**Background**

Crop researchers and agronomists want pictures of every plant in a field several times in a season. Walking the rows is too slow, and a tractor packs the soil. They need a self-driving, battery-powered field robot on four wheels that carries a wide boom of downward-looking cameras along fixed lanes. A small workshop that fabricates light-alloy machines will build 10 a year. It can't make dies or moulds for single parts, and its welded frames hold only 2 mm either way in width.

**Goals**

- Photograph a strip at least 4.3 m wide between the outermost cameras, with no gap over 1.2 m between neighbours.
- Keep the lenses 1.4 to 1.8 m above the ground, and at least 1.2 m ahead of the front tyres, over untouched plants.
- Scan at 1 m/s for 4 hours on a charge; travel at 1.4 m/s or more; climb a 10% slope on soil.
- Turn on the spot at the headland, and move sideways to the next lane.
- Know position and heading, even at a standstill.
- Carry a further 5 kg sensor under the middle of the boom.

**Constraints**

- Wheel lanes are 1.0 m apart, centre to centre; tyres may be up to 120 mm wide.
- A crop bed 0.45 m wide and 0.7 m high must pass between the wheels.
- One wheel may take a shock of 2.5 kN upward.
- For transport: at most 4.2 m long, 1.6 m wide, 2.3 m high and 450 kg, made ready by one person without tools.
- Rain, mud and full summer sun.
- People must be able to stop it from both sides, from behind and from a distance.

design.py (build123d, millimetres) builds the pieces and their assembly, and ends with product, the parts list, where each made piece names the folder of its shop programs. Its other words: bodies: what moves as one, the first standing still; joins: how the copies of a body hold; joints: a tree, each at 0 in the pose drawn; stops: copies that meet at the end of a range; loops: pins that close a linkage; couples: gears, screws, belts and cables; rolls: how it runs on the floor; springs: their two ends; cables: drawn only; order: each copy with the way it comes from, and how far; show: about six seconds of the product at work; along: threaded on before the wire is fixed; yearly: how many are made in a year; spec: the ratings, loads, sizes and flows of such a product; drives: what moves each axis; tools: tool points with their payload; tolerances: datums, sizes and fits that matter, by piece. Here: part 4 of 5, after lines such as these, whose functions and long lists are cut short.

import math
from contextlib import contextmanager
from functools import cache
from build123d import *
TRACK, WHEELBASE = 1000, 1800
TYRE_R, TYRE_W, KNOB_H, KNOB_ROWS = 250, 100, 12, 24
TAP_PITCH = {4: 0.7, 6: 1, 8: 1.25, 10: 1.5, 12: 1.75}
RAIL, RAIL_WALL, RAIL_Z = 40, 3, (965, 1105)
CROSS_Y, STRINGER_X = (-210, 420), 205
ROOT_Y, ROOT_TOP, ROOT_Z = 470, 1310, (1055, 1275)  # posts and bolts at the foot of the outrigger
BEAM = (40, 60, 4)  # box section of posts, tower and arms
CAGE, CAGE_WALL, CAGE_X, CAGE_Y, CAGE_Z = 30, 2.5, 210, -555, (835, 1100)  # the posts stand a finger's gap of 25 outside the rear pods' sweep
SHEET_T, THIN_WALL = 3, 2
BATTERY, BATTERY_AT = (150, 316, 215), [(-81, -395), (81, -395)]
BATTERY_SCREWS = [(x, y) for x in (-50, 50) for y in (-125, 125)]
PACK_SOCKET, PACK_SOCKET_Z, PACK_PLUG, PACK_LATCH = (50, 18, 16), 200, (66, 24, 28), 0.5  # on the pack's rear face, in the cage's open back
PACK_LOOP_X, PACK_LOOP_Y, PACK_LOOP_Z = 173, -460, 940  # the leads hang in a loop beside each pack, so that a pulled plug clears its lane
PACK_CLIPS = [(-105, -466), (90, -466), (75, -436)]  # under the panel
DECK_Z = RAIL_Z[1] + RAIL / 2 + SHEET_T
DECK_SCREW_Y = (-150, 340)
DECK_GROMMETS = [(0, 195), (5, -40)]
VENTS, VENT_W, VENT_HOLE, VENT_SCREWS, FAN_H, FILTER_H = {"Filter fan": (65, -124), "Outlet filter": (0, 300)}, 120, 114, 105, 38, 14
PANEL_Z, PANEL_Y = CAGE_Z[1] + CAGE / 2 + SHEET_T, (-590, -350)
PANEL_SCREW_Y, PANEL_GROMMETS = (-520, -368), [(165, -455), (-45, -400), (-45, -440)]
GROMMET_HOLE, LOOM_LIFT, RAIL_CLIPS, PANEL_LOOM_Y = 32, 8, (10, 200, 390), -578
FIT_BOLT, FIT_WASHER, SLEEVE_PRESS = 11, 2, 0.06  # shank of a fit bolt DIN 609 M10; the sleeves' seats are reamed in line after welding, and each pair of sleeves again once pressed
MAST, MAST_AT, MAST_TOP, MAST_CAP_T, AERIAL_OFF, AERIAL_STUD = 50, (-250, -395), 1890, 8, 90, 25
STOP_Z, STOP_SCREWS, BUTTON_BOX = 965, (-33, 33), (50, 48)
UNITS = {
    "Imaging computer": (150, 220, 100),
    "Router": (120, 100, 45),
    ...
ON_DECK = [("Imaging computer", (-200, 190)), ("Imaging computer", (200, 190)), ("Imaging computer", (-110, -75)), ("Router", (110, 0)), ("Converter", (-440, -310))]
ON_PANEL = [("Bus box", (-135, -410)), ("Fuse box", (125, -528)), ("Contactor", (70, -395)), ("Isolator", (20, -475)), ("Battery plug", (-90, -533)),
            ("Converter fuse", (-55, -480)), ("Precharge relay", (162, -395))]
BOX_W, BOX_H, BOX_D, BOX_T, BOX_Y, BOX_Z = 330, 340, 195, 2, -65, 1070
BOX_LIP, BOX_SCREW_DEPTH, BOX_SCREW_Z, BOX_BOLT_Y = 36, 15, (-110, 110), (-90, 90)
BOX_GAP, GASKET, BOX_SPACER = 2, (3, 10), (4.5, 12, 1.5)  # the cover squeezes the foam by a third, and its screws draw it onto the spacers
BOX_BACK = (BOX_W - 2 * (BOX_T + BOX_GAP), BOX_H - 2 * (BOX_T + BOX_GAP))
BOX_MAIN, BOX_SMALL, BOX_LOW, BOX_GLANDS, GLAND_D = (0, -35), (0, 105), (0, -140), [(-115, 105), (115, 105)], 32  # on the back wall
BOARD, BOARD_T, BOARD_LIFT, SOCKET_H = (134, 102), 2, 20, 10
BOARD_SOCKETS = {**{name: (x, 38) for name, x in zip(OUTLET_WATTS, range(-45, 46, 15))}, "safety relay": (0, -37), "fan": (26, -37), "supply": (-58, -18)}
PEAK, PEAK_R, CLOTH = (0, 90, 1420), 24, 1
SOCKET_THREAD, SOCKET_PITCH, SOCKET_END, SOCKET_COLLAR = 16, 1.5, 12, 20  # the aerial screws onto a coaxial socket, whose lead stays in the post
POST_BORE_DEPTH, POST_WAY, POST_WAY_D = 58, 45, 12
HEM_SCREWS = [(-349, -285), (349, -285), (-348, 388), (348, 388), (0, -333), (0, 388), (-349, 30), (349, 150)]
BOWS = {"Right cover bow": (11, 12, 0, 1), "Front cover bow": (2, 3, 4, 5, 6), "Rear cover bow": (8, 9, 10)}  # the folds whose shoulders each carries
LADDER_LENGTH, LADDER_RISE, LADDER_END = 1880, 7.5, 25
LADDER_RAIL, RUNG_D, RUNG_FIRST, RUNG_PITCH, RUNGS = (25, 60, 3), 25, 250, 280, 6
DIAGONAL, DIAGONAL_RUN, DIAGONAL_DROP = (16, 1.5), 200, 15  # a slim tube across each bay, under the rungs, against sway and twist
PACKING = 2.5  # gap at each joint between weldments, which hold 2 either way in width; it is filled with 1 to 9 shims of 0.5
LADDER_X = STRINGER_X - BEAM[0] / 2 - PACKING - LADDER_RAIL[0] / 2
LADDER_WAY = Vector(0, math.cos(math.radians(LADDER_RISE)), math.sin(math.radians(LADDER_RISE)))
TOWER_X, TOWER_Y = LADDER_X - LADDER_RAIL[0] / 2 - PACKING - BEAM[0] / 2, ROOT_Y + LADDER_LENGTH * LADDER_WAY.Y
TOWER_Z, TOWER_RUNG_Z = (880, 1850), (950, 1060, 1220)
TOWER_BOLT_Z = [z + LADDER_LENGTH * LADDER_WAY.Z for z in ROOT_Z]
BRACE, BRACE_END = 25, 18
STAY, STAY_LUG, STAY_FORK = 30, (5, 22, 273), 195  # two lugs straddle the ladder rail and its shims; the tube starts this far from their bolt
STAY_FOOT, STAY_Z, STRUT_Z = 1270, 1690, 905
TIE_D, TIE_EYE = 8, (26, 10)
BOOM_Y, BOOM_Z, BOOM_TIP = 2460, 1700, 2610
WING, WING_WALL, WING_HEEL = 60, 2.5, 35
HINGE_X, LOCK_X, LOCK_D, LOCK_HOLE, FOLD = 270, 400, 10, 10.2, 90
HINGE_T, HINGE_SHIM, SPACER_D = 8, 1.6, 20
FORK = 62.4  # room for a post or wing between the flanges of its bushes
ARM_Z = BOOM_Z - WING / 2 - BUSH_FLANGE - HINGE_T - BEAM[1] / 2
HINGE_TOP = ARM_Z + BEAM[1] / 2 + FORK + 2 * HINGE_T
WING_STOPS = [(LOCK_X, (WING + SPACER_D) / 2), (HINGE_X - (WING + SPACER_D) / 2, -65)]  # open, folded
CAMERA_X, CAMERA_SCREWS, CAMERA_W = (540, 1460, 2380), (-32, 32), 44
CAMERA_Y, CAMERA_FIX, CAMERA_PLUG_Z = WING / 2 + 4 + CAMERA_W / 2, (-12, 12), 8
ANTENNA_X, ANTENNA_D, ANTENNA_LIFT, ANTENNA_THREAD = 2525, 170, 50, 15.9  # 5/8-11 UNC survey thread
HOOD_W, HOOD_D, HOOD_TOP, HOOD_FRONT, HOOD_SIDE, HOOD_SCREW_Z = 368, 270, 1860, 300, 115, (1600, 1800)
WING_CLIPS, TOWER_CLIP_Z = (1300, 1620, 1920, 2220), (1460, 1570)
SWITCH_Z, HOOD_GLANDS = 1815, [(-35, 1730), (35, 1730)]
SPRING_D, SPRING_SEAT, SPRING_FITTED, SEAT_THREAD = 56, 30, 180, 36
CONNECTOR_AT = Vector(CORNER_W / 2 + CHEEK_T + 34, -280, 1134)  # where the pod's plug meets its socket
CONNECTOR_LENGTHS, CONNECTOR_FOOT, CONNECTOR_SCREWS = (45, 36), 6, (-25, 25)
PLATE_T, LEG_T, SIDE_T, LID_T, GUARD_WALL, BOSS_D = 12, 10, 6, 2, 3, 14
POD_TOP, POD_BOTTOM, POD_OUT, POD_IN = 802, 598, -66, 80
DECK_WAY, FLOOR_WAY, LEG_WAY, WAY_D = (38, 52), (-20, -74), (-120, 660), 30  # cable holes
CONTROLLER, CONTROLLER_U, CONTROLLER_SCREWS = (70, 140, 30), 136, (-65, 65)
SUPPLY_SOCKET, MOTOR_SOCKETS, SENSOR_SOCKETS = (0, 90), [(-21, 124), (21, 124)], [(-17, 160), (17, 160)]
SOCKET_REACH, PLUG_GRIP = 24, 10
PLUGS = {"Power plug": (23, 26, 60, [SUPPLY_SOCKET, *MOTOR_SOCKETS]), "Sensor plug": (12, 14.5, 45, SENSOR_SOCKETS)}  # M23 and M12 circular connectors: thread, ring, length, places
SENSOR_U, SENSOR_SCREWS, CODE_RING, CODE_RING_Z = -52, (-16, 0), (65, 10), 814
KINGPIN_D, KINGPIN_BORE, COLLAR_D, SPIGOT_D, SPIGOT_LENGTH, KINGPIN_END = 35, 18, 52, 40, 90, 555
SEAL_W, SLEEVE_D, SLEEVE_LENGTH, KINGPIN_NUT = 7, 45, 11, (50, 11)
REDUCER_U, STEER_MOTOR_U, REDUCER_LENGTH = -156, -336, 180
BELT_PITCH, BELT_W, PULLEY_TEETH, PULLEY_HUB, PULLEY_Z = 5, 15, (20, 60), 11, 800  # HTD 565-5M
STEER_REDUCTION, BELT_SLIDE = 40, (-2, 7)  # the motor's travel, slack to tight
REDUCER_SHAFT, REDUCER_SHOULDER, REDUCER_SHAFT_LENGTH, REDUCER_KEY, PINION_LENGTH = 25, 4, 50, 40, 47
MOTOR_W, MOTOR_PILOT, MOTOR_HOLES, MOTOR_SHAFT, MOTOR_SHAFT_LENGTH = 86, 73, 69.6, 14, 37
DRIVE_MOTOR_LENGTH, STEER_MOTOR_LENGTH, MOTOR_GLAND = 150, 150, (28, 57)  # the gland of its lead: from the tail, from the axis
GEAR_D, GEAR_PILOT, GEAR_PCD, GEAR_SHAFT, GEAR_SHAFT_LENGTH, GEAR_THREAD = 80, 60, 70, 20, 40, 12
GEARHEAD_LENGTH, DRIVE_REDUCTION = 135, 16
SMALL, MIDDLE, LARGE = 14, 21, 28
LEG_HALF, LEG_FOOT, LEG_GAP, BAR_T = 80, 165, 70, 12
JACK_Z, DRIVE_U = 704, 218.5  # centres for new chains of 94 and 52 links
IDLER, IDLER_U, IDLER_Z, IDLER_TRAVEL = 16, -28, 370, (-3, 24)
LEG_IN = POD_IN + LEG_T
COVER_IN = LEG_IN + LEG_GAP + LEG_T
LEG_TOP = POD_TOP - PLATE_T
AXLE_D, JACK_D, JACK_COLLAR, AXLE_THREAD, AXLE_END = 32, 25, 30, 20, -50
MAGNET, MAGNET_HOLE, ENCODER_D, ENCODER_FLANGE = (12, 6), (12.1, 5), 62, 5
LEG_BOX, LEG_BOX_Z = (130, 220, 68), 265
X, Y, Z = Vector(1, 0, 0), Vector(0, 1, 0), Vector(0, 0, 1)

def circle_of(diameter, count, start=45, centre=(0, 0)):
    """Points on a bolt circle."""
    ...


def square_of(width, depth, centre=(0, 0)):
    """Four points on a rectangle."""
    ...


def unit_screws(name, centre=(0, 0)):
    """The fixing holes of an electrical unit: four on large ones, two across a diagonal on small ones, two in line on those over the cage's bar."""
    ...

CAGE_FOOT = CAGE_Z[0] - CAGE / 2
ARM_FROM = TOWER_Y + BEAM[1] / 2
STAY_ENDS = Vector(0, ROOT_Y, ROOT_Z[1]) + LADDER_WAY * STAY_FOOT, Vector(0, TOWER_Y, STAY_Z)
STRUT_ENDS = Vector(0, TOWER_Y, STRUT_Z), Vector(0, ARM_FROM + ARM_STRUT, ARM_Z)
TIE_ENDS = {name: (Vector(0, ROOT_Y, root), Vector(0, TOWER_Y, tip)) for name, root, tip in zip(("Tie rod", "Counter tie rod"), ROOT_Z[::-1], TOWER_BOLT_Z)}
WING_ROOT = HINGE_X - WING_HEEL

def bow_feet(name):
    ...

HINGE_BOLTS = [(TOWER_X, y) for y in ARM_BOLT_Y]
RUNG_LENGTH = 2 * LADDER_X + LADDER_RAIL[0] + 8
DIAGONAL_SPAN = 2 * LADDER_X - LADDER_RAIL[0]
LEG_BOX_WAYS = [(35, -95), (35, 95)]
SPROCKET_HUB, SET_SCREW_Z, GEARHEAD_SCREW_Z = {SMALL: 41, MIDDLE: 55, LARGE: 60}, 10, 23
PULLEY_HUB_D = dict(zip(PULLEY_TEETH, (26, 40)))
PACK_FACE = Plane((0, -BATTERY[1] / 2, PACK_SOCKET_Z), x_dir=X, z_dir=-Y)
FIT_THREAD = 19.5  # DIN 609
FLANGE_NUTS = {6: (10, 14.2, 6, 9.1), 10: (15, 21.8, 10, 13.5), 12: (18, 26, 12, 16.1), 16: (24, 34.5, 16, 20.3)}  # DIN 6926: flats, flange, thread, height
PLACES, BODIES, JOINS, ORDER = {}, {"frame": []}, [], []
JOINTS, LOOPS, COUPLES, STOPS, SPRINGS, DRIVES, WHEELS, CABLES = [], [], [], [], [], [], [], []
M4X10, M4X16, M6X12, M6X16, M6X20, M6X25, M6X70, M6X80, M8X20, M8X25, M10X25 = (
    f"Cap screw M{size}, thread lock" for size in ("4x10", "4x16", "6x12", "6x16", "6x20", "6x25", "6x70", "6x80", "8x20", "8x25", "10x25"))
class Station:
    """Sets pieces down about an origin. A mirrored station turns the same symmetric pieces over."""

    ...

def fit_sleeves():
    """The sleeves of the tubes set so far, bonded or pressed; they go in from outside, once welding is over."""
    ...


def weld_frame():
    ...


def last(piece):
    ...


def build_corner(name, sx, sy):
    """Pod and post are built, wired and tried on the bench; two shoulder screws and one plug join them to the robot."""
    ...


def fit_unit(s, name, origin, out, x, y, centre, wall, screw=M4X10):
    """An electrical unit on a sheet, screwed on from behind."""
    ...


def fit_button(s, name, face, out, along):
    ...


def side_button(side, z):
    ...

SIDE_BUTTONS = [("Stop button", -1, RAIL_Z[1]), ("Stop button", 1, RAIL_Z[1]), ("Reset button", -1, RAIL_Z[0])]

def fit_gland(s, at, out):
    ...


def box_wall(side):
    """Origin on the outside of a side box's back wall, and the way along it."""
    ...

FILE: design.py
def fit_electrics():
    s = Station()
    with s.group("power panel", Z, 80):
        panel = s.put("Power panel", (0, 0, PANEL_Z - SHEET_T / 2))
        for name, centre in ON_PANEL:
            fit_unit(s, name, Z * PANEL_Z, Z, X, Y, centre, SHEET_T)
        for p in PANEL_GROMMETS:
            s.put("Grommet", (*p, PANEL_Z), snap=panel)
        for x in (-100, CAGE_X):
            s.put("Cable clip", (x, PANEL_LOOM_Y, PANEL_Z), glue=panel)
        for p in PACK_CLIPS:
            s.put("Cable clip", (*p, PANEL_Z - SHEET_T), -Z, glue=panel)
    s.screws("Tapping screw", [(x, y, PANEL_Z) for x in (-CAGE_X, CAGE_X) for y in PANEL_SCREW_Y], Z)
    for x in (-CAGE_X, CAGE_X):
        fit_button(s, "Stop button", Vector(x, CAGE_Y - CAGE / 2, STOP_Z), -Y, Z)
    with s.group("deck", Z, 80):
        deck = s.put("Deck", (0, 0, DECK_Z - SHEET_T / 2))
        for p in HEM_SCREWS:
            s.put("Clinch nut M4", (*p, DECK_Z - SHEET_T), -Z, travel=10, press=deck)
        for name, centre in ON_DECK:
            fit_unit(s, name, Z * DECK_Z, Z, X, Y, centre, SHEET_T)
        for p in DECK_GROMMETS:
            s.put("Grommet", (*p, DECK_Z), snap=deck)
        for name, centre in VENTS.items():
            s.put(name, (*centre, DECK_Z - SHEET_T), -Z)
            s.screws(M4X10, [(*p, DECK_Z) for p in square_of(VENT_SCREWS, VENT_SCREWS, centre)], Z)
        s.put("Aerial post", (*PEAK[:2], DECK_Z))
        s.screws(M6X20, [(*PEAK[:2], DECK_Z - SHEET_T)], -Z)
        s.put("Aerial socket, thread lock", PEAK)
        for name in BOWS:
            with s.group(name.lower(), Z, 60):
                s.put(name, (0, 0, 0))
                s.step([s.copy("Nut M6", p) for p in bow_feet(name)], -Z)
            s.screws("Lock nut M6", [p - Z * SHEET_T for p in bow_feet(name)], -Z)
    s.screws("Tapping screw", [(x, y, DECK_Z) for x in (-STRINGER_X, STRINGER_X) for y in DECK_SCREW_Y], Z)

    for side in (-1, 1):
        (wall, along), out = box_wall(side), X * side
        at = lambda p, depth=0: wall + along * p[0] + Z * p[1] + out * depth
        fixings = [(way, z) for way in (-1, 1) for z in BOX_SCREW_Z]
        with s.group("left box" if side < 0 else "right box", out, 80):
            back = s.put("Box back", wall, out, along)
            for way, z in fixings:
                hole = at((way * BOX_BACK[0] / 2, z), BOX_SCREW_DEPTH)
                s.put("Clinch nut M4", hole - along * way * BOX_T, -along * way, travel=10, press=back)
                s.put("Box spacer", hole, along * way, travel=10, glue=back)
            s.put("Box gasket", at((0, 0), BOX_LIP - GASKET[1] - 2), out, along, glue=back)
            for p in BOX_GLANDS:
                fit_gland(s, at(p), -out)
            fit_unit(s, "Satellite receiver" if side > 0 else "Radio stop receiver", at((0, 0), BOX_T), out, along, Z, BOX_SMALL, BOX_T)
            fit_unit(s, "Inertial sensor" if side > 0 else "Safety relay", at((0, 0), BOX_T), out, along, Z, BOX_LOW, BOX_T)
            if side > 0:
                fit_unit(s, "Navigation computer", at((0, 0), BOX_T), out, along, Z, BOX_MAIN, BOX_T)
            else:
                pillars = unit_screws("Navigation computer", BOX_MAIN)
                s.screws("Board spacer", [at(p, BOX_T) for p in pillars], out)
                s.screws(M4X10, [at(p) for p in pillars], -out)
                s.put("Supply board", at(BOX_MAIN, BOX_T + BOARD_LIFT), out, along)
                s.screws(M4X10, [at(p, BOX_T + BOARD_LIFT + BOARD_T) for p in pillars], out)
        s.bolts("Cap screw M6x55", [at((y, z - BOX_Z), BOX_T) for y in BOX_BOLT_Y for z in RAIL_Z], out, BOX_T + RAIL, "Lock nut M6")
        s.put("Box cover", at((0, 0), BOX_D), -out, along, side=out, travel=220)
        for way in (-1, 1):
            s.screws(M4X10, [at((way * BOX_W / 2, z), BOX_SCREW_DEPTH) for z in BOX_SCREW_Z], along * way)

    for name, side, z in SIDE_BUTTONS:
        fit_button(s, name, side_button(side, z), X * side, Y)
    for x, rail in ((-TRACK / 2, "Side rail-2"), (TRACK / 2, "Side rail-4")):
        for y in RAIL_CLIPS:
            s.put("Cable clip", (x, y, RAIL_Z[1] + RAIL / 2), Z, Y, travel=140, glue=rail)
    s.put("Rain cover", (0, 0, 0), travel=320)
    s.screws("Washer M4", [(*p, DECK_Z + CLOTH) for p in HEM_SCREWS], Z)
    s.screws(M4X10, [(*p, DECK_Z + CLOTH + 0.8) for p in HEM_SCREWS], Z)
    s.put("Twin aerial", Vector(PEAK) + Z * CLOTH)
    tray_z = CAGE_Z[0] + CAGE / 2
    for (x, y), hand in zip(BATTERY_AT, ("Left", "Right")):
        foot = Vector(x, y, tray_z + SHEET_T)
        pack = s.put("Battery", foot, side=-Y, travel=400)
        s.screws(M6X12, [(x + i, y + j, tray_z) for i, j in BATTERY_SCREWS], -Z)
        s.put(f"{hand} pack plug", foot + PACK_FACE.origin, -Y, snap=pack)


def fit_mast():
    s = Station()
    mast = s.put("Mast", (*MAST_AT, CAGE_FOOT), side=-X)
    fit_sleeves()
    for z, out in zip(CAGE_Z, (-Z, Z)):
        s.put("Bolt M10x100", (CAGE / 2 - CAGE_X, MAST_AT[1], z), X, side=[X * 110, out * 100])
    s.screws("Lock nut M10", [(MAST_AT[0] - MAST / 2, MAST_AT[1], z) for z in CAGE_Z], -X, 35)
    s.put("Mast cap", (*MAST_AT, MAST_TOP), glue=mast)
    for z in (1350, 1750):
        s.put("Cable clip", (MAST_AT[0] + MAST / 2, MAST_AT[1], z), X, glue=mast)
    foot = Vector(*MAST_AT, MAST_TOP) + X * AERIAL_OFF
    s.put("Whip aerial", foot + Z * MAST_CAP_T)
    s.put("Lock nut M10", foot, -Z)


def on_ladder(along, lift=LOOM_LIFT):
    """Over the rail that carries the boom's loom."""
    return Vector(LADDER_X, ROOT_Y, ROOT_Z[1]) + LADDER_WAY * along + X.cross(LADDER_WAY) * (LADDER_RAIL[1] / 2 + lift)


def pin_outrigger(s, at, out, layers, tied=False):
    """A fit bolt through these layers of reamed sleeves, lugs and shims."""
    grip = sum(layers)
    for k, layer in enumerate(layers):
        if layer == PACKING:
            s.put("Outrigger shim", at - out * sum(layers[:k]), -out, side=-Z)
    s.put("Fit bolt washer", at, out)
    s.screws(f"Fit bolt M10x{round(grip + 20 + TIE_EYE[1] * tied, -1):.0f}", [at + out * FIT_WASHER], out, grip + 45)
    if not tied:
        s.screws("Lock nut M10", [at - out * grip], -out)


def weld_ladder(s, root):
    """Two rails, the rungs through them, and a zigzag of diagonals."""
    rails = [s.put("Ladder rail", root - X * LADDER_X - LADDER_WAY * LADDER_END, LADDER_WAY, X)]
    middles, up = [root + LADDER_WAY * (RUNG_FIRST + k * RUNG_PITCH) for k in range(RUNGS)], X.cross(LADDER_WAY)
    rungs = [s.put("Rung", middle - X * RUNG_LENGTH / 2, X, weld=rails[0]) for middle in middles]
    rails.append(s.put("Ladder rail", root + X * LADDER_X - LADDER_WAY * LADDER_END, LADDER_WAY, X, side=X, weld=rungs))
    for k, middle in enumerate(middles[:-1]):
        line = X * (-1) ** k * DIAGONAL_SPAN + LADDER_WAY * DIAGONAL_RUN
        way = line.normalized()
        s.put("Ladder diagonal", middle + LADDER_WAY * RUNG_PITCH / 2 - up * DIAGONAL_DROP - line / 2, way, up.cross(way) * (-1) ** k, side=-up, weld=rails)
    fit_sleeves()
    for out in (-X, X):
        plugs = s.screws("Rung cap", [middle + out * RUNG_LENGTH / 2 for middle in middles], out)
        JOINS.extend([*pair, "press"] for pair in zip(plugs, rungs))


def tie_outrigger(s, out):
    """The tie lies inside the ladders and the counter tie outside, each on the ends of two fit bolts."""
    for name, face, facing in (("Tie rod", LADDER_X - LADDER_RAIL[0] / 2, -out), ("Counter tie rod", STRINGER_X + BEAM[0] / 2, out)):
        root, tip = TIE_ENDS[name]
        way, seats = (tip - root).normalized(), (root + out * face, tip + out * (face - BEAM[0] - PACKING))
        s.put(name, seats[0] + facing * TIE_EYE[1] / 2, way, -out, side=out if facing == out else [facing * 80, way * 2200])
        # Each of these bolts has ten shims; those that its gap doesn't take lie under the washer, so the nut stays clear of the shank
        s.screws("Outrigger shim", [p + facing * TIE_EYE[1] for p in seats], facing)
        s.screws("Fit bolt washer", [p + facing * (TIE_EYE[1] + PACKING) for p in seats], facing)
        s.screws("Lock nut M10", [p + facing * (TIE_EYE[1] + PACKING + FIT_WASHER) for p in seats], facing)


def fit_boom():
    s = Station()
    joint = (BEAM[0], PACKING, LADDER_RAIL[0])
    for z, name in zip(ROOT_Z, ("lower ladder", "upper ladder")):
        root = Vector(0, ROOT_Y, z)
        with s.group(name, Y, 100):
            weld_ladder(s, root)
        for out in (-X, X):
            if z == ROOT_Z[0]:
                pin_outrigger(s, root + out * (LADDER_X - LADDER_RAIL[0] / 2), -out, joint[::-1], tied=True)
            else:
                pin_outrigger(s, root + out * (STRINGER_X + BEAM[0] / 2), out, joint, tied=True)
    for k in range(RUNGS - 2):
        s.put("Cable clip", on_ladder(RUNG_FIRST + 50 + k * RUNG_PITCH, 0), X.cross(LADDER_WAY), LADDER_WAY, glue=last("Ladder rail"))
    with s.group("tower", Y, 100):
        uprights = [s.put("Tower upright", (-TOWER_X, TOWER_Y, TOWER_Z[0]))]
        rungs = [s.put("Tower rung", (BEAM[0] / 2 - TOWER_X, TOWER_Y, z), X, Z, weld=uprights[0]) for z in TOWER_RUNG_Z]
        uprights.append(s.put("Tower upright", (TOWER_X, TOWER_Y, TOWER_Z[0]), side=X, weld=rungs))
        for x, upright in zip((-TOWER_X, TOWER_X), uprights):
            s.put("Boom arm", (x, ARM_FROM, ARM_Z), Y, X, weld=upright)
        fit_sleeves()
        for x, upright in zip((-TOWER_X, TOWER_X), uprights):
            for z in TOWER_CLIP_Z:
                s.put("Cable clip", (x, ARM_FROM, z), Y, glue=upright)
    for out in (-X, X):
        outer, flank = out * (LADDER_X + LADDER_RAIL[0] / 2), out * (TOWER_X + BEAM[0] / 2)
        low, high = (Vector(0, TOWER_Y, z) for z in TOWER_BOLT_Z)
        pin_outrigger(s, outer + low, out, joint[::-1], tied=True)
        pin_outrigger(s, flank - out * BEAM[0] + high, -out, joint, tied=True)
        tie_outrigger(s, out)
        way = (STRUT_ENDS[1] - STRUT_ENDS[0]).normalized()
        s.put("Strut", flank + out * BRACE / 2 + STRUT_ENDS[0] - way * BRACE_END, way, X, side=out)
        fit_sleeves()
        s.bolts("Bolt M10x80", [flank + out * BRACE + p for p in STRUT_ENDS], out, BEAM[0] + BRACE)
        way = (STAY_ENDS[1] - STAY_ENDS[0]).normalized()
        foot = out * LADDER_X + STAY_ENDS[0]
        with s.group("left stay" if out.X < 0 else "right stay", Z, 100):
            stay = s.put("Stay", foot + way * STAY_FORK, way, X)
            for side in (-X, X):
                s.put("Stay lug", foot + side * (STAY + STAY_LUG[0]) / 2 - way * BRACE_END, way, X, side=side, weld=stay)
            fit_sleeves()
        pin_outrigger(s, foot + out * (STAY / 2 + STAY_LUG[0]), out, (STAY_LUG[0], PACKING, LADDER_RAIL[0], PACKING, STAY_LUG[0]))
        pin_outrigger(s, flank + out * STAY + STAY_ENDS[1], out, (STAY, BEAM[0]))

    seat, top = HINGE_TOP - HINGE_T - FORK, HINGE_TOP
    both = lambda points, z: [(side * x, BOOM_Y + y, z) for side in (-1, 1) for x, y in points]
    s.put("Hinge plate", (0, BOOM_Y, seat - HINGE_T / 2))
    s.screws("Hinge spacer", both(HINGE_BOLTS, seat), Z)
    stops = s.screws("Hinge spacer", both(WING_STOPS, seat), Z)
    with s.group("upper hinge plate", Z, 60):
        plate = s.put("Hinge plate", (0, BOOM_Y, top - HINGE_T / 2))
        fit_unit(s, "Boom inertial sensor", (0, BOOM_Y, top), Z, X, Y, (0, 0), HINGE_T, M4X16)
    s.bolts("Bolt M10x160", both(HINGE_BOLTS, top), Z, FORK + 2 * HINGE_T + BEAM[1])
    s.bolts("Bolt M10x100", both(WING_STOPS, top), Z, FORK + 2 * HINGE_T)
    for side, name, (open_stop, folded_stop) in zip((-1, 1), ("left", "right"), (stops[:2], stops[2:])):
        w = Station((0, BOOM_Y, BOOM_Z), side)
        w.body = f"{name} wing"
        with w.group(w.body, X, 230):
            wing = w.put("Boom wing", X * WING_ROOT, X, Z)
            fit_sleeves()
            for out in (-Z, Z):
                w.put("Pivot bush", X * HINGE_X + out * WING / 2, out, press=last("Fitted sleeve 18x60"))
            w.put("Wing cap", X * BOOM_TIP, X, glue=wing)
            for x in WING_CLIPS:
                w.put("Cable clip", (x, -WING / 2, 0), -Y, X, glue=wing)
            for x in CAMERA_X:
                w.put("Camera mount" if x < CAMERA_X[-1] else "Tip housing", X * x, up=Y, travel=100)
                w.screws("Tapping screw", [(x + i, 0, WING / 2 + 6) for i in CAMERA_SCREWS], Z, 60)
                w.put("Camera", (x, CAMERA_Y, WING / 2), side=-Z, travel=100)
                w.screws(M4X10, [(x + i, CAMERA_Y, WING / 2 + 4) for i in CAMERA_FIX], Z, 60)
            w.put("Antenna mount", (ANTENNA_X, 0, WING / 2))
            w.put("Satellite antenna", (ANTENNA_X, 0, WING / 2 + ANTENNA_LIFT))
            w.put("Antenna bolt, thread lock", (ANTENNA_X, 0, -WING / 2), -Z, travel=140)
        s.put("Hinge shim", (side * HINGE_X, BOOM_Y, top))
        s.bolts("Shoulder screw 16x80", [(side * HINGE_X, BOOM_Y, top + HINGE_SHIM)], Z, 80, "Lock nut M12")
        lock = f"{name} lock pin"
        pin = s.put("Lock pin", (side * LOCK_X, BOOM_Y, top), travel=110, body=lock)
        fold = w.joint(f"{name} wing fold", "frame", w.body, X * HINGE_X, Z * -side, range=[0, FOLD], after={lock: 100}, holds_by=[pin, plate])
        # The pin locks the wing open or folded. Its balls keep it in until its button is pressed, and a hand carries it across
        w.joint(lock, w.body, lock, X * LOCK_X, Z, "slide", range=[0, 100], loose=True)
        STOPS.extend({"joint": fold, "at": angle, "between": [wing, stop]} for angle, stop in ((0, open_stop), (FOLD, folded_stop)))

    face = TOWER_Y - BEAM[1] / 2
    with s.group("head", Z, 320):
        s.put("Head hood", (0, face - BOX_T + HOOD_D / 2, HOOD_TOP), -Z, up=Y)
        fit_unit(s, "Camera switch", (0, face, SWITCH_Z), Y, -X, Z, (0, 0), BOX_T)
        for x, z in HOOD_GLANDS:
            fit_gland(s, (x, face - BOX_T, z), -Y)
    s.screws("Tapping screw", [(x, face - BOX_T, z) for x in (-TOWER_X, TOWER_X) for z in HOOD_SCREW_Z], -Y)


CORNERS = {"rear left": (-1, -1), "rear right": (1, -1), "front left": (-1, 1), "front right": (1, 1)}  # the boom is at the front
weld_frame()
fit_mast()
STATIONS = {name: build_corner(name, *signs) for name, signs in CORNERS.items()}
fit_electrics()
fit_boom()


# ================================================================ Wiring
RED, BLACK, GREY, BLUE, YELLOW = (f"{colour} rubber" for colour in ("#d8232a", "black", "#55585c", "#2a5caa", "#f0c020"))
TAUT, EASY, SLACK = 24, 45, 200  # how far before a corner a lead starts to bend
RUN_Z, RISER_X = 1045, 450  # leads cross the frame between its upper and lower tubes
WING_LOOPS = {-1: ((330, 1490), 980), 1: ((740, 1380), 1200)}  # x and z under the hanging loop, x where it lands


def via(*points, bend=TAUT, on="frame", station=Station()):
    """Corners of a route on one body."""
    return [(on, station.point(p), bend) for p in points]


def strand(route, k, count, radius):
    """The route of one of the leads that lie in a ring round a loom's middle."""
    ways = [(b[1] - a[1]).normalized() for a, b in zip(route, route[1:])]
    aside, moved = Plane((0, 0, 0), z_dir=ways[0]).from_local_coords(circle_of(2 * radius, count)[k]), []
    for (body, point, bend), before, after in zip(route, ways[:1] + ways, ways + ways[-1:]):
        mitre = aside - before * aside.dot(before + after) / before.dot(before + after)
        moved.append((body, point + mitre, bend))
        aside = mitre - after * mitre.dot(after)
    return moved


def cable(d, finish, route):
    """A lead along a route, with its corners rounded."""
    through, end = [], len(route) - 2
    for k, ((body, a, bend), (next_body, b, next_bend)) in enumerate(zip(route, route[1:])):
        way, length = (b - a).normalized(), (b - a).length
        room = length if k in (0, end) else length / 2
        start, stop = min(bend, room) * (k > 0), length - min(next_bend, room) * (k < end)
        if k == end > 0 and stop - start < 2:
            start = stop
        through.append([body, a + way * start, way])
        if stop - start >= 2:
            through.append([next_body, a + way * stop, way])
    CABLES.append({"d": d, "finish": finish, "through": through})


def terminal(name, out, along=0, up=0, number=0):
    """A place on one face of a unit on deck or panel, from the middle of that face."""
    size = Vector(UNITS[name])
    x, y = [at for unit, at in ON_DECK + ON_PANEL if unit == name][number]
    middle = Vector(x, y, (DECK_Z if name in dict(ON_DECK) else PANEL_Z) + size.Z / 2)
    return middle + out * abs(size.dot(out)) / 2 + (Y if out.X else X) * along + (Y if out.Z else Z) * up


def plug(name, out, along=0, up=0, number=0, reach=30, bend=TAUT):
    """A route's start: square off a terminal."""
    at = terminal(name, out, along, up, number)
    return via(at, at + out * reach, bend=bend)


def wire_corner(name):
    """Plus, minus, CAN, the stop lead and the logic feed run to the corner's socket, and from its plug down the hollow kingpin to the controller, which feeds the pod."""
    s, (sx, sy) = STATIONS[name], CORNERS[name]
    pod = lambda *points, bend=TAUT: via(*points, bend=bend, on=f"{name} pod", station=s)
    under = KINGPIN_END - TAUT
    power_z, sensor_z = (POD_TOP - SOCKET_REACH + PLUG_GRIP - length for _, _, length, _ in PLUGS.values())
    if sy > 0:
        rail_x, rail_z = sx * TRACK / 2, RAIL_Z[1] + RAIL / 2 + LOOM_LIFT
        loom = plug("Bus box", Z, 22 * sx, 25, reach=28)
        loom += via((-135 + sx * 80, -349, 1202), (sx * 382, -349, 1160), (sx * 382, -280, rail_z + 4), (sx * 382, -190, rail_z + 4), (rail_x, -100, rail_z), (rail_x, CROSS_Y[1] + 10, rail_z), bend=EASY)
    elif sx < 0:
        loom = plug("Bus box", -X, -30, 15, reach=130, bend=EASY)
    else:
        loom = plug("Bus box", -Y, -30, reach=50) + via(*[(x, PANEL_LOOM_Y, PANEL_Z + LOOM_LIFT) for x in (-165, CAGE_X + 50)])
    back, front = CONNECTOR_AT - Y * CONNECTOR_LENGTHS[0], CONNECTOR_AT + Y * CONNECTOR_LENGTHS[1]
    loom += via(back - Y * 70, back, bend=EASY, station=s)
    tail = via(front, front + Y * 35, (92, -150, 1040), bend=SLACK, station=s) + via((80, -45, 1160), (0, 0, 1160), bend=EASY, on=f"{name} post", station=s)
    tail += pod((0, 0, under), (*FLOOR_WAY, under), (*FLOOR_WAY, 665), (-52, -32, 690), (-52, 35, 680), (*SUPPLY_SOCKET, power_z - 48), (*SUPPLY_SOCKET, power_z))
    for route in (loom, tail):
        for k, (d, finish) in enumerate(((6, RED), (5, BLACK), (6, BLACK), (4, RED))):
            cable(d, finish, strand(route, k, 4, 4))
        cable(2, RED, route)

    (drive_plug, steer_plug), (speed, angle) = (places[::s.sx * s.sy] for places in (MOTOR_SOCKETS, SENSOR_SOCKETS))
    drive = Vector(LEG_IN - GEARHEAD_LENGTH - DRIVE_MOTOR_LENGTH + MOTOR_GLAND[0], DRIVE_U - MOTOR_GLAND[1], JACK_Z)
    steer = Vector(0, STEER_MOTOR_U + MOTOR_GLAND[1], LEG_TOP - STEER_MOTOR_LENGTH + MOTOR_GLAND[0])
    cable(11, BLACK, pod((*drive_plug, power_z), (*drive_plug, 625), (-85, 115, 640), drive - Y * 70, drive, bend=60))
    cable(9, BLACK, pod((*steer_plug, power_z), (*steer_plug, 655), (62, 50, 635), (64, -190, 635), steer + Y * 45 + X * 10, steer, bend=EASY))
    head, (box_z, box_u), leg = COVER_IN + 26, LEG_BOX_WAYS[0], LEG_IN + 25
    cable(4, RED, pod((*speed, sensor_z), (*speed, sensor_z - 32), (-52, 145, sensor_z - 28), (-57, 30, 765), (-57, -45, 765), (45, -100, 720), (55, *LEG_WAY), (leg - 5, *LEG_WAY),
                      (leg, -LEG_HALF - 4, 590), (leg, -LEG_HALF - 4, 380), (leg, box_u, LEG_BOX_Z + box_z), (head, box_u, LEG_BOX_Z + box_z), (head, -65, TYRE_R), (head, -ENCODER_D / 2, TYRE_R)))
    over_deck = [(a, u, POD_TOP + 21) for a, u in ((0, SENSOR_U + 6), (0, SENSOR_U - 10), (28, SENSOR_U - 10), (44, -20), DECK_WAY)]
    cable(3, GREY, pod(*over_deck, (*DECK_WAY, sensor_z), (48, 148, sensor_z - 18), (*angle, sensor_z - 18), (*angle, sensor_z), bend=12))


def wire_pack(side):
    """From a pack's plug through a slack loop, and by clips under the panel: plus to the fuse box, minus and CAN to the bus box."""
    foot = Vector(*BATTERY_AT[side > 0], CAGE_Z[0] + CAGE / 2 + SHEET_T)
    hood, x = foot + PACK_FACE.from_local_coords((side * (PACK_PLUG[0] / 2 + 6), 0, PACK_PLUG[2] / 2)), side * PACK_LOOP_X
    loop = via(hood, (x, hood.Y, hood.Z), (x, hood.Y, PACK_LOOP_Z), (x, PACK_LOOP_Y, PACK_LOOP_Z), (x, PACK_LOOP_Y, PACK_LOOP_Z + 80), bend=EASY)
    under = PANEL_Z - SHEET_T - LOOM_LIFT - 1
    plus, minus = Vector(PANEL_GROMMETS[0]), Vector(PANEL_GROMMETS[2])
    plus_clips, minus_clips = (PACK_CLIPS[:2], []) if side < 0 else ([], PACK_CLIPS[2:])
    leads = (  # size, finish, clips, offset in them, place in the grommet, height over the panel, unit, its face
        (8, RED, plus_clips, 0, plus + X * 5 * side, 33, "Fuse box", Y),
        (8, BLACK, minus_clips, -2, minus + Vector(-4, 5 * side), 26, "Bus box", X),
        (4, GREY, minus_clips, 4.5, minus + Vector(6, 3 * side), 38, "Bus box", X),
    )
    for k, (d, finish, clips, aside, hole, height, name, out) in enumerate(leads):
        run, top = [Vector(i, j + aside, under) for i, j in clips] + [hole + Z * (under - 14)], hole + Z * (PANEL_Z + height)
        if abs(hole.X - x) > GROMMET_HOLE:
            run.insert(0, Vector(x, run[0].Y, under - 14 - 5 * k))
        cable(d, finish, strand(loop, k, len(leads), 5) + via(*run, top, top + out * (terminal(name, out) - top).dot(out), bend=30))


def wire_supply():
    """The packs in parallel, each through its fuse, then isolator, contactor and bus box; the converter and the controllers' logic are fed ahead of the contactor."""
    for side in (-1, 1):
        wire_pack(side)
    for a, b in ((terminal("Fuse box", -X, -17), terminal("Isolator", -Y, 0, 2.5)), (terminal("Contactor", -X, -5, -22.5), terminal("Isolator", Y, -17, 2.5))):
        cable(9, RED, via(a, (b.X, a.Y, a.Z), b, bend=35))
    cable(9, RED, via(terminal("Contactor", -X, 17), terminal("Bus box", X, 32, 17.5)))
    for finish, along in ((RED, -14), (RED, 0), (GREY, 14)):  # the precharge relay lies across the contactor's studs, and in its coil's circuit
        at = terminal("Precharge relay", -X, along)
        cable(4, finish, via((terminal("Contactor", X).X, at.Y, at.Z), at))
    cable(7, RED, plug("Fuse box", Z, -45, reach=45, bend=EASY) + plug("Battery plug", Z, 20, 5, reach=53, bend=EASY)[::-1])
    cable(7, BLACK, via(terminal("Battery plug", Y, -25), terminal("Bus box", -Y, 20, -9)))
    cable(4, RED, via(terminal("Isolator", -X, -5, -15), terminal("Converter fuse", X, 0, -5)))
    cable(4, RED, plug("Converter fuse", -X, 0, -5, reach=160) + plug("Converter", -Y, -10, -20, reach=90, bend=EASY)[::-1])
    cable(4, BLACK, plug("Bus box", -X, -35, -15, reach=100) + plug("Converter", -Y, 10, -20, reach=55, bend=EASY)[::-1])
    a, b = terminal("Converter fuse", -X, 6, 5), terminal("Bus box", -Y, 35, -12.5)
    cable(2, RED, via(a, (b.X, a.Y, a.Z), b, bend=10))


def in_box(side, along, up, depth):
    wall, way = box_wall(side)
    return wall + way * along + Z * up + X * side * depth


def gland_way(side, end, depth, inboard=(TRACK + RAIL) / 2 - RISER_X):
    """Out of a side box through its rear (-1) or front (1) gland."""
    along, up = BOX_GLANDS[side == end]
    return via(in_box(side, along, up, depth), in_box(side, along, up, -inboard))

def wire_controls():
    """12 V from the supply board in the left box, the circuits of the safety relay, and the data leads of the computer in the right box."""
    level = lambda k: 66 + 7 * k

    def socket(name, depth):
        along, up = Vector(BOX_MAIN).X + BOARD_SOCKETS[name][0], Vector(BOX_MAIN).Y + BOARD_SOCKETS[name][1]
        return via(in_box(-1, along, up, BOX_T + BOARD_LIFT + BOARD_T + SOCKET_H), in_box(-1, along, up, depth))

    def receiver(side, along, up, depth):
        return via(*(in_box(side, along, BOX_SMALL[1] + up, d) for d in (BOX_T + UNITS["Satellite receiver"][2], depth)))

    def relay(number, depth):
        along, up = 18 * (number % 5 - 2), BOX_LOW[1] + 9 - 18 * (number // 5)
        return via(*(in_box(-1, along, up, d) for d in (BOX_T + UNITS["Safety relay"][2], depth)))

    def computer(end, k):
        half, up = UNITS["Navigation computer"][0] / 2, BOX_MAIN[1] + 30 - 20 * k
        return via(in_box(1, end * half, up, 35), in_box(1, end * (half + 30), up, 35))

    def leave(side, end, k, *then):
        """Through a gland, down inside the rail, and on."""
        way = gland_way(side, end, level(k))
        foot = way[1][1]
        return strand(way + via((foot.X, foot.Y + 15 * (end < 0), RUN_Z), *then), k, 7, 7)

    def rise(way, z):
        return (*way, RUN_Z), (*way, DECK_Z + z)

    loop = via((-RISER_X, -165, RUN_Z), (-RISER_X, -165, 915), (-535, -300, 915), (-540, -370, 1040), bend=60)
    cable(7, YELLOW, socket("supply", level(8)) + gland_way(-1, -1, level(8)) + loop + plug("Converter", -X, -60, -10, reach=60, bend=EASY)[::-1])
    front, rear = DECK_GROMMETS
    for k, (name, way, end) in enumerate((
        ("computer 1", front, plug("Imaging computer", X, 5, -18)), ("computer 2", front, plug("Imaging computer", -X, 5, -18, 1)),
        ("computer 3", rear, plug("Imaging computer", X, 35, -18, 2, 8)), ("router", rear, plug("Router", -Y, -10, 0)),
    )):
        cable(4, GREY, socket(name, level(k)) + leave(-1, 1, k, *rise(way, 32)) + end[::-1])
    fan = Vector(*VENTS["Filter fan"], DECK_Z - SHEET_T - FAN_H / 2) - X * VENT_W / 2
    way = gland_way(-1, 1, level(7))
    cable(4, GREY, socket("fan", level(7)) + way + via((-RISER_X, way[1][1].Y, RUN_Z - 20), (fan.X - 110, fan.Y, RUN_Z + 20), fan - X * 50, fan))
    for k, start in ((4, socket("navigation", level(4))), (5, relay(0, level(5)))):
        cable(4, GREY, start + leave(-1, 1, k) + (computer(1, k - 4) + leave(1, 1, k))[::-1])
    cable(4, GREY, socket("radio stop", level(0)) + receiver(-1, 40, -20, level(0))[::-1])
    cable(4, GREY, socket("safety relay", level(1)) + relay(2, level(1))[::-1])
    cable(5, GREY, relay(1, level(9)) + receiver(-1, -20, -20, level(9))[::-1])
    for k, (_, side, z) in enumerate(SIDE_BUTTONS):
        inlet = side_button(side, z) + X * side * 28 - Y * BUTTON_BOX[0] / 2
        y, low = inlet.Y - 45 - 20 * k, RAIL_Z[0] - RAIL
        way = leave(-1, -1, k, (-RISER_X, y - 50, RUN_Z)) + via((side * RISER_X, y, RUN_Z - 30), (side * RISER_X, y, low), (inlet.X, y, low), (inlet.X, y, z), inlet)
        cable(5, GREY, relay(5 + k, level(k)) + way)

    button_x, button_y, sill = CAGE_X - 25, CAGE_Y - CAGE / 2 - 25, (CAGE_Y - CAGE / 2 - 4, CAGE_Z[0])
    cable(5, GREY, receiver(-1, 40, 0, level(4)) + leave(-1, -1, 4, (-RISER_X, -300, RUN_Z)) + via((-button_x - 110, button_y, STOP_Z), (-button_x - 50, button_y, STOP_Z), bend=EASY))
    half = [(CAGE_X, button_y, STOP_Z - 25), (CAGE_X, button_y, STOP_Z - 60), (CAGE_X, *sill)]
    cable(5, GREY, via(*half, *[(-x, y, z) for x, y, z in reversed(half)]))
    x, y = PANEL_GROMMETS[1]
    over_batteries = lambda side: [(side * RISER_X, -300, RUN_Z), (side * 178, -300, RUN_Z), (side * 170, -300, CAGE_Z[1] + 5)]
    cable(4, GREY, relay(3, level(3)) + leave(-1, -1, 3, *over_batteries(-1)) + via((x, y + 9, CAGE_Z[1] + 2), (x, y + 9, PANEL_Z + 14), terminal("Contactor", -X, 17, -34), bend=15))
    cable(4, RED, relay(4, level(6)) + leave(-1, -1, 6, *over_batteries(-1)) + via((x - 2, y - 9, CAGE_Z[1] + 2), (x - 2, y - 9, PANEL_Z + 18), terminal("Bus box", X, -12, -12), bend=15))
    cable(4, GREY, computer(-1, 0) + leave(1, -1, 0, *over_batteries(1)) + via((x + 9, y, CAGE_Z[1] + 2), (x + 9, y, PANEL_Z + 52), bend=15) + plug("Bus box", X, -20, 20, reach=20)[::-1])
    mast_x, mast_y = MAST_AT[0] + MAST / 2 + 4, MAST_AT[1]
    cable(4, BLACK, receiver(-1, 40, 20, level(5)) + strand(gland_way(-1, -1, level(5), 128), 5, 7, 7) + via((-392, -335, 1195), (mast_x, -345, 1222), (mast_x, mast_y, 1260), (mast_x, mast_y, MAST_TOP - 50))
          + via(*[(MAST_AT[0] + AERIAL_OFF, mast_y, MAST_TOP - z) for z in (50, AERIAL_STUD)]))

    cable(5, GREY, via(in_box(1, 0, BOX_MAIN[1] + UNITS["Navigation computer"][1] / 2, 20), in_box(1, 0, BOX_SMALL[1] - UNITS["Satellite receiver"][1] / 2, 20)))
    cable(5, GREY, via(in_box(1, 0, BOX_MAIN[1] - UNITS["Navigation computer"][1] / 2, 14), in_box(1, 0, BOX_LOW[1] + UNITS["Inertial sensor"][1] / 2, 14)))
    cable(5, BLUE, computer(-1, 1) + leave(1, -1, 3) + via(*rise(rear, 48)) + plug("Router", -Y, -40, 8)[::-1])
    cable(5, BLUE, plug("Router", Y, -40, reach=90) + via(terminal("Imaging computer", X, -50, -27.5)))
    cable(5, BLUE, via(terminal("Router", Y, 40), terminal("Imaging computer", -Y, -50, -27.5, 1)))
    cable(5, BLUE, via(terminal("Router", -X), terminal("Imaging computer", X, 75, -27.5, 2)))
    way_out = Vector(PEAK) - Z * POST_WAY
    cable(3, BLACK, via(Vector(PEAK) - Z * SOCKET_END, way_out, way_out + X * 32, way_out + X * 32 - Z * 110, bend=12) + plug("Router", Z, -40, 30)[::-1])

    trunk = via((120, 330, RUN_Z), (120, 520, RUN_Z), (120, 530, ROOT_TOP + 40), on_ladder(200), on_ladder(STAY_FOOT - 70), on_ladder(STAY_FOOT + 60) - X * 45, (110, TOWER_Y - 220, 1545), bend=EASY)
    feeds = socket("camera hub", level(6)) + leave(-1, 1, 6), plug("Router", Y, -15, 10, reach=140) + via(*rise(front, 50))[::-1]
    for k, (feed, (x, z)) in enumerate(zip(feeds, HOOD_GLANDS)):
        cable(5, BLACK, feed + strand(trunk, k, 4, 3.8) + via((x, TOWER_Y - 110, z), bend=EASY) + via((x, TOWER_Y + 2, z), (x, TOWER_Y + 2, HUB_Z), bend=22))
    _, depth, height = UNITS["Boom inertial sensor"]
    port = Vector(0, BOOM_Y - depth / 2, HINGE_TOP + height / 2)
    cable(5, BLACK, via((0, TOWER_Y + 2, HUB_Z), (0, TOWER_Y + 2, port.Z), port))
    for k, side in ((2, -1), (3, 1)):
        wire_wing(side, receiver(1, 40, 15 * side, level(k)) + leave(1, 1, k) + strand(trunk, k, 4, 3.8))


def wire_wing(side, antenna_feed):
    """The leads hang in a loop under the hinge, then run along the back of the wing."""
    w = Station((0, BOOM_Y, BOOM_Z), side)
    wing = lambda *points, bend=TAUT: via(*points, bend=bend, on=("left" if side < 0 else "right") + " wing", station=w)
    (sag_x, sag_z), landing = WING_LOOPS[side]
    back, (low, high) = -WING / 2 - LOOM_LIFT, TOWER_CLIP_Z
    clipped = lambda z: via(*[(side * x, ARM_FROM + LOOM_LIFT, z) for x in (TOWER_X - 55, TOWER_X + 75)], bend=40)
    loom = clipped(low) + wing((sag_x, -50, sag_z - BOOM_Z), bend=SLACK) + wing((landing, back, 0), bend=80)
    for k, x in enumerate(CAMERA_X):
        port = Vector(side * (80 - 12 * k), TOWER_Y + 2, HUB_Z)
        start = via(port, (port.X, port.Y, (low if k else high) + 60))
        short_loop = clipped(high) + wing((x - 110, back, -170), (x - 70, CAMERA_Y, -100), bend=60)
        way = strand(loom + wing((x - 125, back, 0)), k, 3, 3.1) + wing((x - 95, back, back), (x - 65, CAMERA_Y, back), bend=20) if k else short_loop
        cable(5, BLACK, start + way + wing((x - 60, CAMERA_Y, CAMERA_PLUG_Z), (x - CAMERA_W / 2, CAMERA_Y, CAMERA_PLUG_Z)))
    foot = ANTENNA_X - 55
    cable(5, BLACK, antenna_feed + via((side * 25, TOWER_Y + 10, low)) + strand(loom + wing((foot - 60, back, 0)), 0, 3, 3.1) + wing((foot, back, 0), (foot, back, WING / 2 + ANTENNA_LIFT + 16.5)))


HUB_Z = SWITCH_Z - UNITS["Camera switch"][1] / 2
for corner in CORNERS:
    wire_corner(corner)
wire_supply()
wire_controls()


# ================================================================ Bill of materials
TUBE = PLATE = ("aluminium 6061-T6", "aluminium")
SHEET = ("aluminium 5052-H32", "aluminium")
GREY_SHEET = (SHEET[0], "#e2e4e6 paint")
ORANGE = ("PA12", "#ff9410 paint")
BLACK_STEEL = ("structural steel S355", "black paint")
SHAFT = ("alloy steel 42CrMo4", "zinc steel")
STAINLESS = ("stainless steel 304", "stainless steel")
ACETAL = ("acetal (POM)", "black plastic")
WHEEL = "12 inch three-spoke alloy wheel with knobby tyre 4.00-12, hub bored 25 with keyway"
DRIVE_MOTOR = "brushless motor 48 V 500 W, 1.6 N m, 3000 rpm, 86 flange, with 1024 pulse encoder, 2 N m spring brake with hand release, and hybrid lead"
STEER_MOTOR = "brushless motor 48 V 220 W, 0.7 N m, 3000 rpm, 86 flange, with multi-turn absolute encoder, 2 N m spring brake with hand release, and hybrid lead"
GEARHEAD = f"planetary gearbox size 80, {DRIVE_REDUCTION}:1, with motor flange, 2 kN radial load"
REDUCER = f"planetary reducer size 80, {STEER_REDUCTION}:1, with input shaft and {REDUCER_SHAFT} mm output shaft on taper roller bearings, 4.5 kN radial load"
IDLER_UNIT = f"idler sprocket 08B-1, {IDLER} teeth, hardened, on a sealed ball bearing 203 with wide inner ring, bore 16.2"
CONNECTOR = "keyed push-pull connector, two 50 A and eight signal contacts, IP67"
PACK_CONNECTOR = "keyed, latching, touch-proof battery plug, two 100 A and four signal contacts, IP67"
ISOLATOR = "battery isolator switch 48 V 250 A"
STOP_BUTTON = "latching emergency stop button 22 mm in its box, two NC contacts"
RESET_BUTTON = "push button 22 mm in its box, one NO contact"


def made(name, material, finish):
    return {"folder": name.lower().replace(" ", "_"), "material": material, "finish": finish}


def bought(name, finish, grams, threads=(), **more):
    return {"bought": name, "finish": finish, "grams": grams, **({"threads": threads} if threads else {}), **more}


def stainless(name):
    return {"bought": name, "finish": "stainless steel"}


def female(size, points, z0, z1, pitch=None):
    return [{"male": False, "d": size, "pitch": pitch or TAP_PITCH[size], "from": [x, y, z0], "to": [x, y, z1]} for x, y in points]


def male(size, z0, z1, pitch, at=(0, 0)):
    return [{"male": True, "d": size, "pitch": pitch, "from": [*at, z0], "to": [*at, z1]}]


def set_screw_thread(hub, bore, z):
    return [{"male": False, "d": 6, "pitch": 1, "from": [-hub / 2, 0, z], "to": [-bore / 2, 0, z]}]


def bought_sprocket(teeth, bore, grams, hub="keyway", screw_z=SET_SCREW_Z):
    return bought(f"sprocket 08B-1, {teeth} teeth, bore {bore} with {hub}", "steel", grams, screw_z and set_screw_thread(SPROCKET_HUB[teeth], bore, screw_z))


def bought_pulley(teeth, grams):
    return bought(f"toothed pulley HTD 5M, {teeth} teeth, bore {MOTOR_SHAFT} with keyway", "aluminium", grams, set_screw_thread(PULLEY_HUB_D[teeth], MOTOR_SHAFT, PULLEY_HUB - 4.5))


def bought_unit(piece, name, finish, grams):
    return bought(name, finish, grams, female(4, unit_screws(piece), 0, 12))


def bought_flange_bolt(length):
    return bought(f"hexagon flange bolt DIN 6921 M10x{length}, 10.9, zinc flake", "zinc steel", round(17 + 0.58 * length), male(10, 32 - length, -length, 1.5))


def bought_fit_bolt(length):
    return bought(f"hexagon fit bolt DIN 609 M10x{length}, 8.8, zinc flake", "zinc steel", round(9 + 0.75 * length), male(10, FIT_THREAD - length, -length, 1.5))


def bought_flange_nut(size, pitch, grams):
    return bought(f"nylon-insert flange lock nut DIN 6926 M{size}, zinc flake", "zinc steel", grams, female(size, [(0, 0)], 0, FLANGE_NUTS[size][2], pitch))


def bought_shoulder_screw(length):
    return bought(f"shoulder screw ISO 7379 16x{length}, M12", "stainless steel", round(50 + 1.6 * length), male(12, -length, -length - 18, 1.75))


MADE = {
    "Side rail": TUBE,
    "Lattice web": PLATE,
    "Corner tube": TUBE,
    "Cross tube": TUBE,
    "Rear knee": TUBE,
    "Front knee": TUBE,
    "Cross tie": TUBE,
    "Stringer": TUBE,
    "Outrigger post": TUBE,
    "Cage side": TUBE,
    "Cage post": TUBE,
    "Cage hanger": TUBE,
    "Cage bar": TUBE,
    "Crush sleeve M6x40": TUBE,
    "Crush sleeve M10x25": TUBE,
    "Crush sleeve M10x30": TUBE,
    "Crush sleeve M10x40": TUBE,
    "Crush sleeve M10x50": TUBE,
    "Crush sleeve M10x60": TUBE,
    "Crush sleeve M16x60": TUBE,
    "Fitted sleeve 11x25": PLATE,
    "Fitted sleeve 11x30": PLATE,
    "Fitted sleeve 11x40": PLATE,
    "Fitted sleeve 18x60": PLATE,
    "Fitted sleeve 10x60": PLATE,
    "Battery tray": SHEET,
    "Battery guide": SHEET,
    "Deck": SHEET,
    "Power panel": (SHEET[0], "black paint"),
    "Mast": (TUBE[0], "white paint"),
    "Mast cap": ("PA12", "white plastic"),
    "Box back": GREY_SHEET,
    "Box cover": GREY_SHEET,
    "Supply board": ("FR4", "green plastic"),
    "Aerial post": PLATE,
    "Rain cover": ("fabric", "#ee3a4c fabric"),
    "Right cover bow": STAINLESS,
    "Front cover bow": STAINLESS,
    "Rear cover bow": STAINLESS,
    "Ladder rail": TUBE,
    "Rung": TUBE,
    "Ladder diagonal": TUBE,
    "Tower upright": TUBE,
    "Tower rung": TUBE,
    "Boom arm": TUBE,
    "Stay": TUBE,
    "Strut": TUBE,
    "Stay lug": PLATE,
    "Hinge spacer": PLATE,
    "Hinge plate": PLATE,
    "Boom wing": TUBE,
    "Wing cap": ORANGE,
    "Camera mount": ORANGE,
    "Tip housing": ("PA12", "white paint"),
    "Antenna mount": ORANGE,
    "Head hood": SHEET,
    "Rear cheek": BLACK_STEEL,
    "Front cheek": BLACK_STEEL,
    "Suspension link": (PLATE[0], "black anodised aluminium"),
    "Steering post": PLATE,
    "Upper eye spacer": ACETAL,
    "Lower eye spacer": ACETAL,
    "Rear spring": ("spring steel", "#d8232a paint"),
    "Front spring": ("spring steel", "#d8232a paint"),
    "Kingpin": SHAFT,
    "Backing ring": STAINLESS,
    "Steering housing": PLATE,
    "Pod deck": PLATE,
    "Pod floor": PLATE,
    "Pod side": PLATE,
    "Leg plate": PLATE,
    "Leg cover": PLATE,
    "Long leg bar": PLATE,
    "Short leg bar": PLATE,
    "Leg end bar": PLATE,
    "Leg top bar": PLATE,
    "Bearing cup": PLATE,
    "Jackshaft": SHAFT,
    "Axle": SHAFT,
    "Axle sleeve": STAINLESS,
    "Kingpin sleeve": STAINLESS,
    "Shaft end washer": STAINLESS,
    "Gearbox slide": PLATE,
    "Tensioner eccentric": PLATE,
    "Long idler spacer": PLATE,
    "Short idler spacer": PLATE,
    "Slot cover": PLATE,
    "Leg hatch": SHEET,
    "Cable duct": ("PA12", "white plastic"),
    "Scraper": SHEET,
    "Belt guard": ORANGE,
    "Nose guard": ORANGE,
    "Belt lid": SHEET,
    "Nose lid": SHEET,
    "Steering chain guard": ORANGE,
    "Drive chain guard": ORANGE,
    "Guard window": ("acrylic", "clear"),
    "Encoder box": ("PA12", "#d5d9dc paint"),
    "Encoder lid": SHEET,
}
PIECES = {
    **{name: made(name, *stuff) for name, stuff in MADE.items()},
    "Tyre": bought(WHEEL, "#4a4036 rubber", 3600, material="rubber NR"),
    "Wheel rim": bought(WHEEL, "aluminium", 3200),
    "Drive motor": bought(DRIVE_MOTOR, "black paint", 2900),
    "Drive motor rotor": bought(DRIVE_MOTOR, "steel", 1000),
    "Steering motor": bought(STEER_MOTOR, "black paint", 2400),
    "Steering motor rotor": bought(STEER_MOTOR, "steel", 700),
    "Drive gearhead": bought(GEARHEAD, "aluminium", 1900, female(6, circle_of(GEAR_PCD, 4), 0, -GEAR_THREAD) + female(6, square_of(MOTOR_HOLES, MOTOR_HOLES), -GEARHEAD_LENGTH, 17 - GEARHEAD_LENGTH)),
    "Drive gearhead output": bought(GEARHEAD, "steel", 600),
    "Drive gearhead input": bought(GEARHEAD, "steel", 200),
    "Steering reducer": bought(REDUCER, "aluminium", 2200, female(6, circle_of(GEAR_PCD, 4), 0, -GEAR_THREAD)),
    "Steering reducer output": bought(REDUCER, "steel", 750, female(10, [(0, 0)], REDUCER_SHAFT_LENGTH, REDUCER_SHAFT_LENGTH - 24)),
    "Steering reducer input": bought(REDUCER, "steel", 270),
    "Gearhead sprocket": bought_sprocket(SMALL, GEAR_SHAFT, 260, "keyway, hub on both sides", GEARHEAD_SCREW_Z),
    "Reducer sprocket": bought_sprocket(SMALL, REDUCER_SHAFT, 350, "keyway, hub on both sides, hardened", None),
    "Jackshaft sprocket": bought_sprocket(MIDDLE, JACK_D, 560),
    "Jackshaft pinion sprocket": bought_sprocket(SMALL, JACK_D, 220),
    "Axle sprocket": bought_sprocket(LARGE, AXLE_D, 810),
    "Kingpin sprocket": bought_sprocket(LARGE, KINGPIN_D, 770, "two keyways, hardened"),
    "Idler sprocket": bought(IDLER_UNIT, "steel", 110),
    "Idler inner ring": bought(IDLER_UNIT, "steel", 30),
    "Upper drive chain": bought("roller chain ISO 606 08B-1, 52 links", "blackened steel", 460),
    "Lower drive chain": bought("roller chain ISO 606 08B-1, 94 links", "blackened steel", 830),
    "Steering chain": bought("roller chain ISO 606 08B-1, 46 links", "blackened steel", 400),
    "Motor pulley": bought_pulley(PULLEY_TEETH[0], 45),
    "Reducer pulley": bought_pulley(PULLEY_TEETH[1], 360),
    "Steering belt": bought("toothed belt HTD 565-5M-15", "black rubber", 35, material="rubber CR"),
    "Key 8x7x50": bought("parallel key DIN 6885 A 8x7x50", "steel", 21),
    "Key 10x8x36": bought("parallel key DIN 6885 A 10x8x36", "steel", 21),
    "Key 10x8x25": bought("parallel key DIN 6885 B 10x8x25", "steel", 16),
    "Upper steering bearing outer ring": bought("taper roller bearing 32008 X, 40x68x19", "steel", 195),
    "Upper steering bearing inner ring": bought("taper roller bearing 32008 X, 40x68x19", "steel", 75),
    "Lower steering bearing outer ring": bought("taper roller bearing 32007 X, 35x62x18", "steel", 165),
    "Lower steering bearing inner ring": bought("taper roller bearing 32007 X, 35x62x18", "steel", 60),
    "Axle bearing outer ring": bought("ball bearing 6205-2RS, 25x52x15", "steel", 85),
    "Axle bearing inner ring": bought("ball bearing 6205-2RS, 25x52x15", "steel", 45),
    "Jackshaft bearing outer ring": bought("ball bearing 6304-2RS, 20x52x15", "steel", 95),
    "Jackshaft bearing inner ring": bought("ball bearing 6304-2RS, 20x52x15", "steel", 50),
    "Upper steering seal": bought("shaft seal DIN 3760 A 52x68x8", "black rubber", 22, material="rubber NBR"),
    "Lower steering seal": bought("shaft seal DIN 3760 A 45x62x7", "black rubber", 18, material="rubber NBR"),
    "Axle seal": bought("shaft seal DIN 3760 A 35x47x7", "black rubber", 10, material="rubber NBR"),
    "End cap": bought("bore end cap EC 47x7", "black rubber", 16, material="rubber NBR"),
    "Kingpin nut": bought("self-locking shaft nut GUK M35x1.5", "zinc steel", 70, female(KINGPIN_D, [(0, 0)], 0, KINGPIN_NUT[1], 1.5)),
    "Pivot bush": bought("flanged plain bush 16x18x17, PTFE-lined bronze", "bronze", 9, material="phosphor bronze"),
    "Pivot washer": bought("washer ISO 7092 16", "stainless steel", 8),
    "Hinge shim": bought("shim ring DIN 988 16x22x1.6", "stainless steel", 2),
    "Bearing shim": bought("pack of shim rings DIN 988 42x52, about 1.5 thick", "steel", 9),
    "Support ring": bought("support ring DIN 988 S 20x28x2", "steel", 5),
    "Rear damper": bought("oil damper for a coil spring, 280 between eyes", "black paint", 550),
    "Rear damper rod": bought("oil damper for a coil spring, 280 between eyes", "black paint", 280, male(SEAT_THREAD, SPRING_SEAT + 16, SPRING_SEAT - 10, 1.5)),
    "Front damper": bought("oil damper for a coil spring, 370 between eyes", "black paint", 750),
    "Front damper rod": bought("oil damper for a coil spring, 370 between eyes", "black paint", 280, male(SEAT_THREAD, SPRING_SEAT + 16, SPRING_SEAT - 10, 1.5)),
    "Spring seat": bought("threaded spring seat M36x1.5 for a coil-over damper", "#d8232a paint", 45, female(SEAT_THREAD, [(0, 0)], SPRING_SEAT - 8, SPRING_SEAT, 1.5)),
    "Motor controller": bought("two-channel brushless motor controller 48 V 2 x 30 A, separate logic supply, CAN, encoder inputs, two-channel safe torque off with safe brake outputs, keyed sockets, IP67", "black plastic", 420,
                               [male(thread, -PLATE_T, -SOCKET_REACH, 1, (a, u - CONTROLLER_U))[0] for thread, _, _, places in PLUGS.values() for a, u in places]),
    "Power plug": bought("coded hybrid circular plug M23 with knurled ring, 30 A, IP67", "black plastic", 70, female(23, [(0, 0)], 0, PLUG_GRIP, 1)),
    "Sensor plug": bought("coded circular plug M12 with knurled ring, eight poles, IP67", "black plastic", 15, female(12, [(0, 0)], 0, PLUG_GRIP, 1)),
    "Steering encoder": bought("read head of an off-axis absolute magnetic encoder 5 V, 17 bit, IP67", "black plastic", 25),
    "Code ring": bought("magnetic code ring 52x65x10 for an absolute encoder", "stainless steel", 75),
    "Corner socket": bought(f"socket of a {CONNECTOR}", "black plastic", 80),
    "Corner plug": bought(f"plug of a {CONNECTOR}", "black plastic", 60),
    "Wheel encoder": bought("magnetic on-axis encoder 5 V, 12 bit, IP67, with flange", "black anodised aluminium", 160),
    "Encoder magnet": bought("diametric encoder magnet in an aluminium holder 12x6, for steel shafts", "aluminium", 3),
    "Battery": bought("lithium-ion battery 48 V 35 Ah with protection (BMS), thermistor and CAN, in a case with two handles, blind inserts and a touch-proof socket in one end", "white plastic", 17000, female(6, BATTERY_SCREWS, 0, 12)),
    "Left pack plug": bought(f"{PACK_CONNECTOR}, leads to the left", "#d5d9dc plastic", 90),
    "Right pack plug": bought(f"{PACK_CONNECTOR}, leads to the right", "#d5d9dc plastic", 90),
    "Filter fan": bought("filter fan 120 mm, 12 V 6 W, 80 m3/h through its mats, IP55", "black plastic", 330, female(4, square_of(VENT_SCREWS, VENT_SCREWS), 0, 10)),
    "Outlet filter": bought("outlet grille 120 mm with filter mat", "black plastic", 60, female(4, square_of(VENT_SCREWS, VENT_SCREWS), 0, 10)),
    "Imaging computer": bought_unit("Imaging computer", "fanless imaging computer 12 V 30 W, 1 TB", "dark grey paint", 2600),
    "Router": bought_unit("Router", "5G router with Ethernet switch 12 V 10 W", "dark grey paint", 540),
    "Converter": bought_unit("Converter", "DC-DC converter 48 V to 12 V 240 W, IP67", "#3a4250 paint", 1300),
    "Bus box": bought_unit("Bus box", "two-pole distribution box 48 V 200 A with four 40 A fuses and terminals for CAN, stop and logic feed", "black plastic", 480),
    "Fuse box": bought_unit("Fuse box", "fuse holder 58 V with a 70 A fuse for each pack and a 40 A charging fuse", "black plastic", 300),
    "Converter fuse": bought_unit("Converter fuse", "sealed two-way fuse holder 58 V with 10 A and 3 A fuses", "black plastic", 45),
    "Contactor": bought_unit("Contactor", "sealed contactor 48 V 200 A with mirror contact, coil 12 V 6 W with suppressor", "#1f6468 plastic", 520),
    "Precharge relay": bought_unit("Precharge relay", "sealed precharge relay 48 V with 22 ohm resistor, 3 A fuse and bus voltage check", "black plastic", 160),
    "Safety relay": bought_unit("Safety relay", "two-channel safety relay 12 V 2 W, PL e, monitored reset, feedback loop, instant and delayed force-guided contacts, coded plugs", "#f0c020 plastic", 250),
    "Inertial sensor": bought_unit("Inertial sensor", "inertial sensor 5 V 1 W, USB", "dark grey paint", 120),
    "Boom inertial sensor": bought_unit("Boom inertial sensor", "inertial sensor 2 W, Ethernet with PoE and time sync, IP67", "dark grey paint", 150),
    "Isolator": bought_unit("Isolator", ISOLATOR, "black plastic", 240),
    "Isolator key": bought(ISOLATOR, "#e0262c plastic", 25),
    "Battery plug": bought_unit("Battery plug", "two-pole charging connector 175 A with dust cover", "#e0262c plastic", 180),
    "Navigation computer": bought_unit("Navigation computer", "fanless navigation computer 12 V 20 W with CAN and digital inputs and outputs", "dark grey paint", 1200),
    "Satellite receiver": bought_unit("Satellite receiver", "dual-antenna RTK receiver 12 V 3 W", "dark grey paint", 250),
    "Radio stop receiver": bought_unit("Radio stop receiver", "radio stop receiver 12 V 2 W, two safety contacts", "#f0c020 plastic", 220),
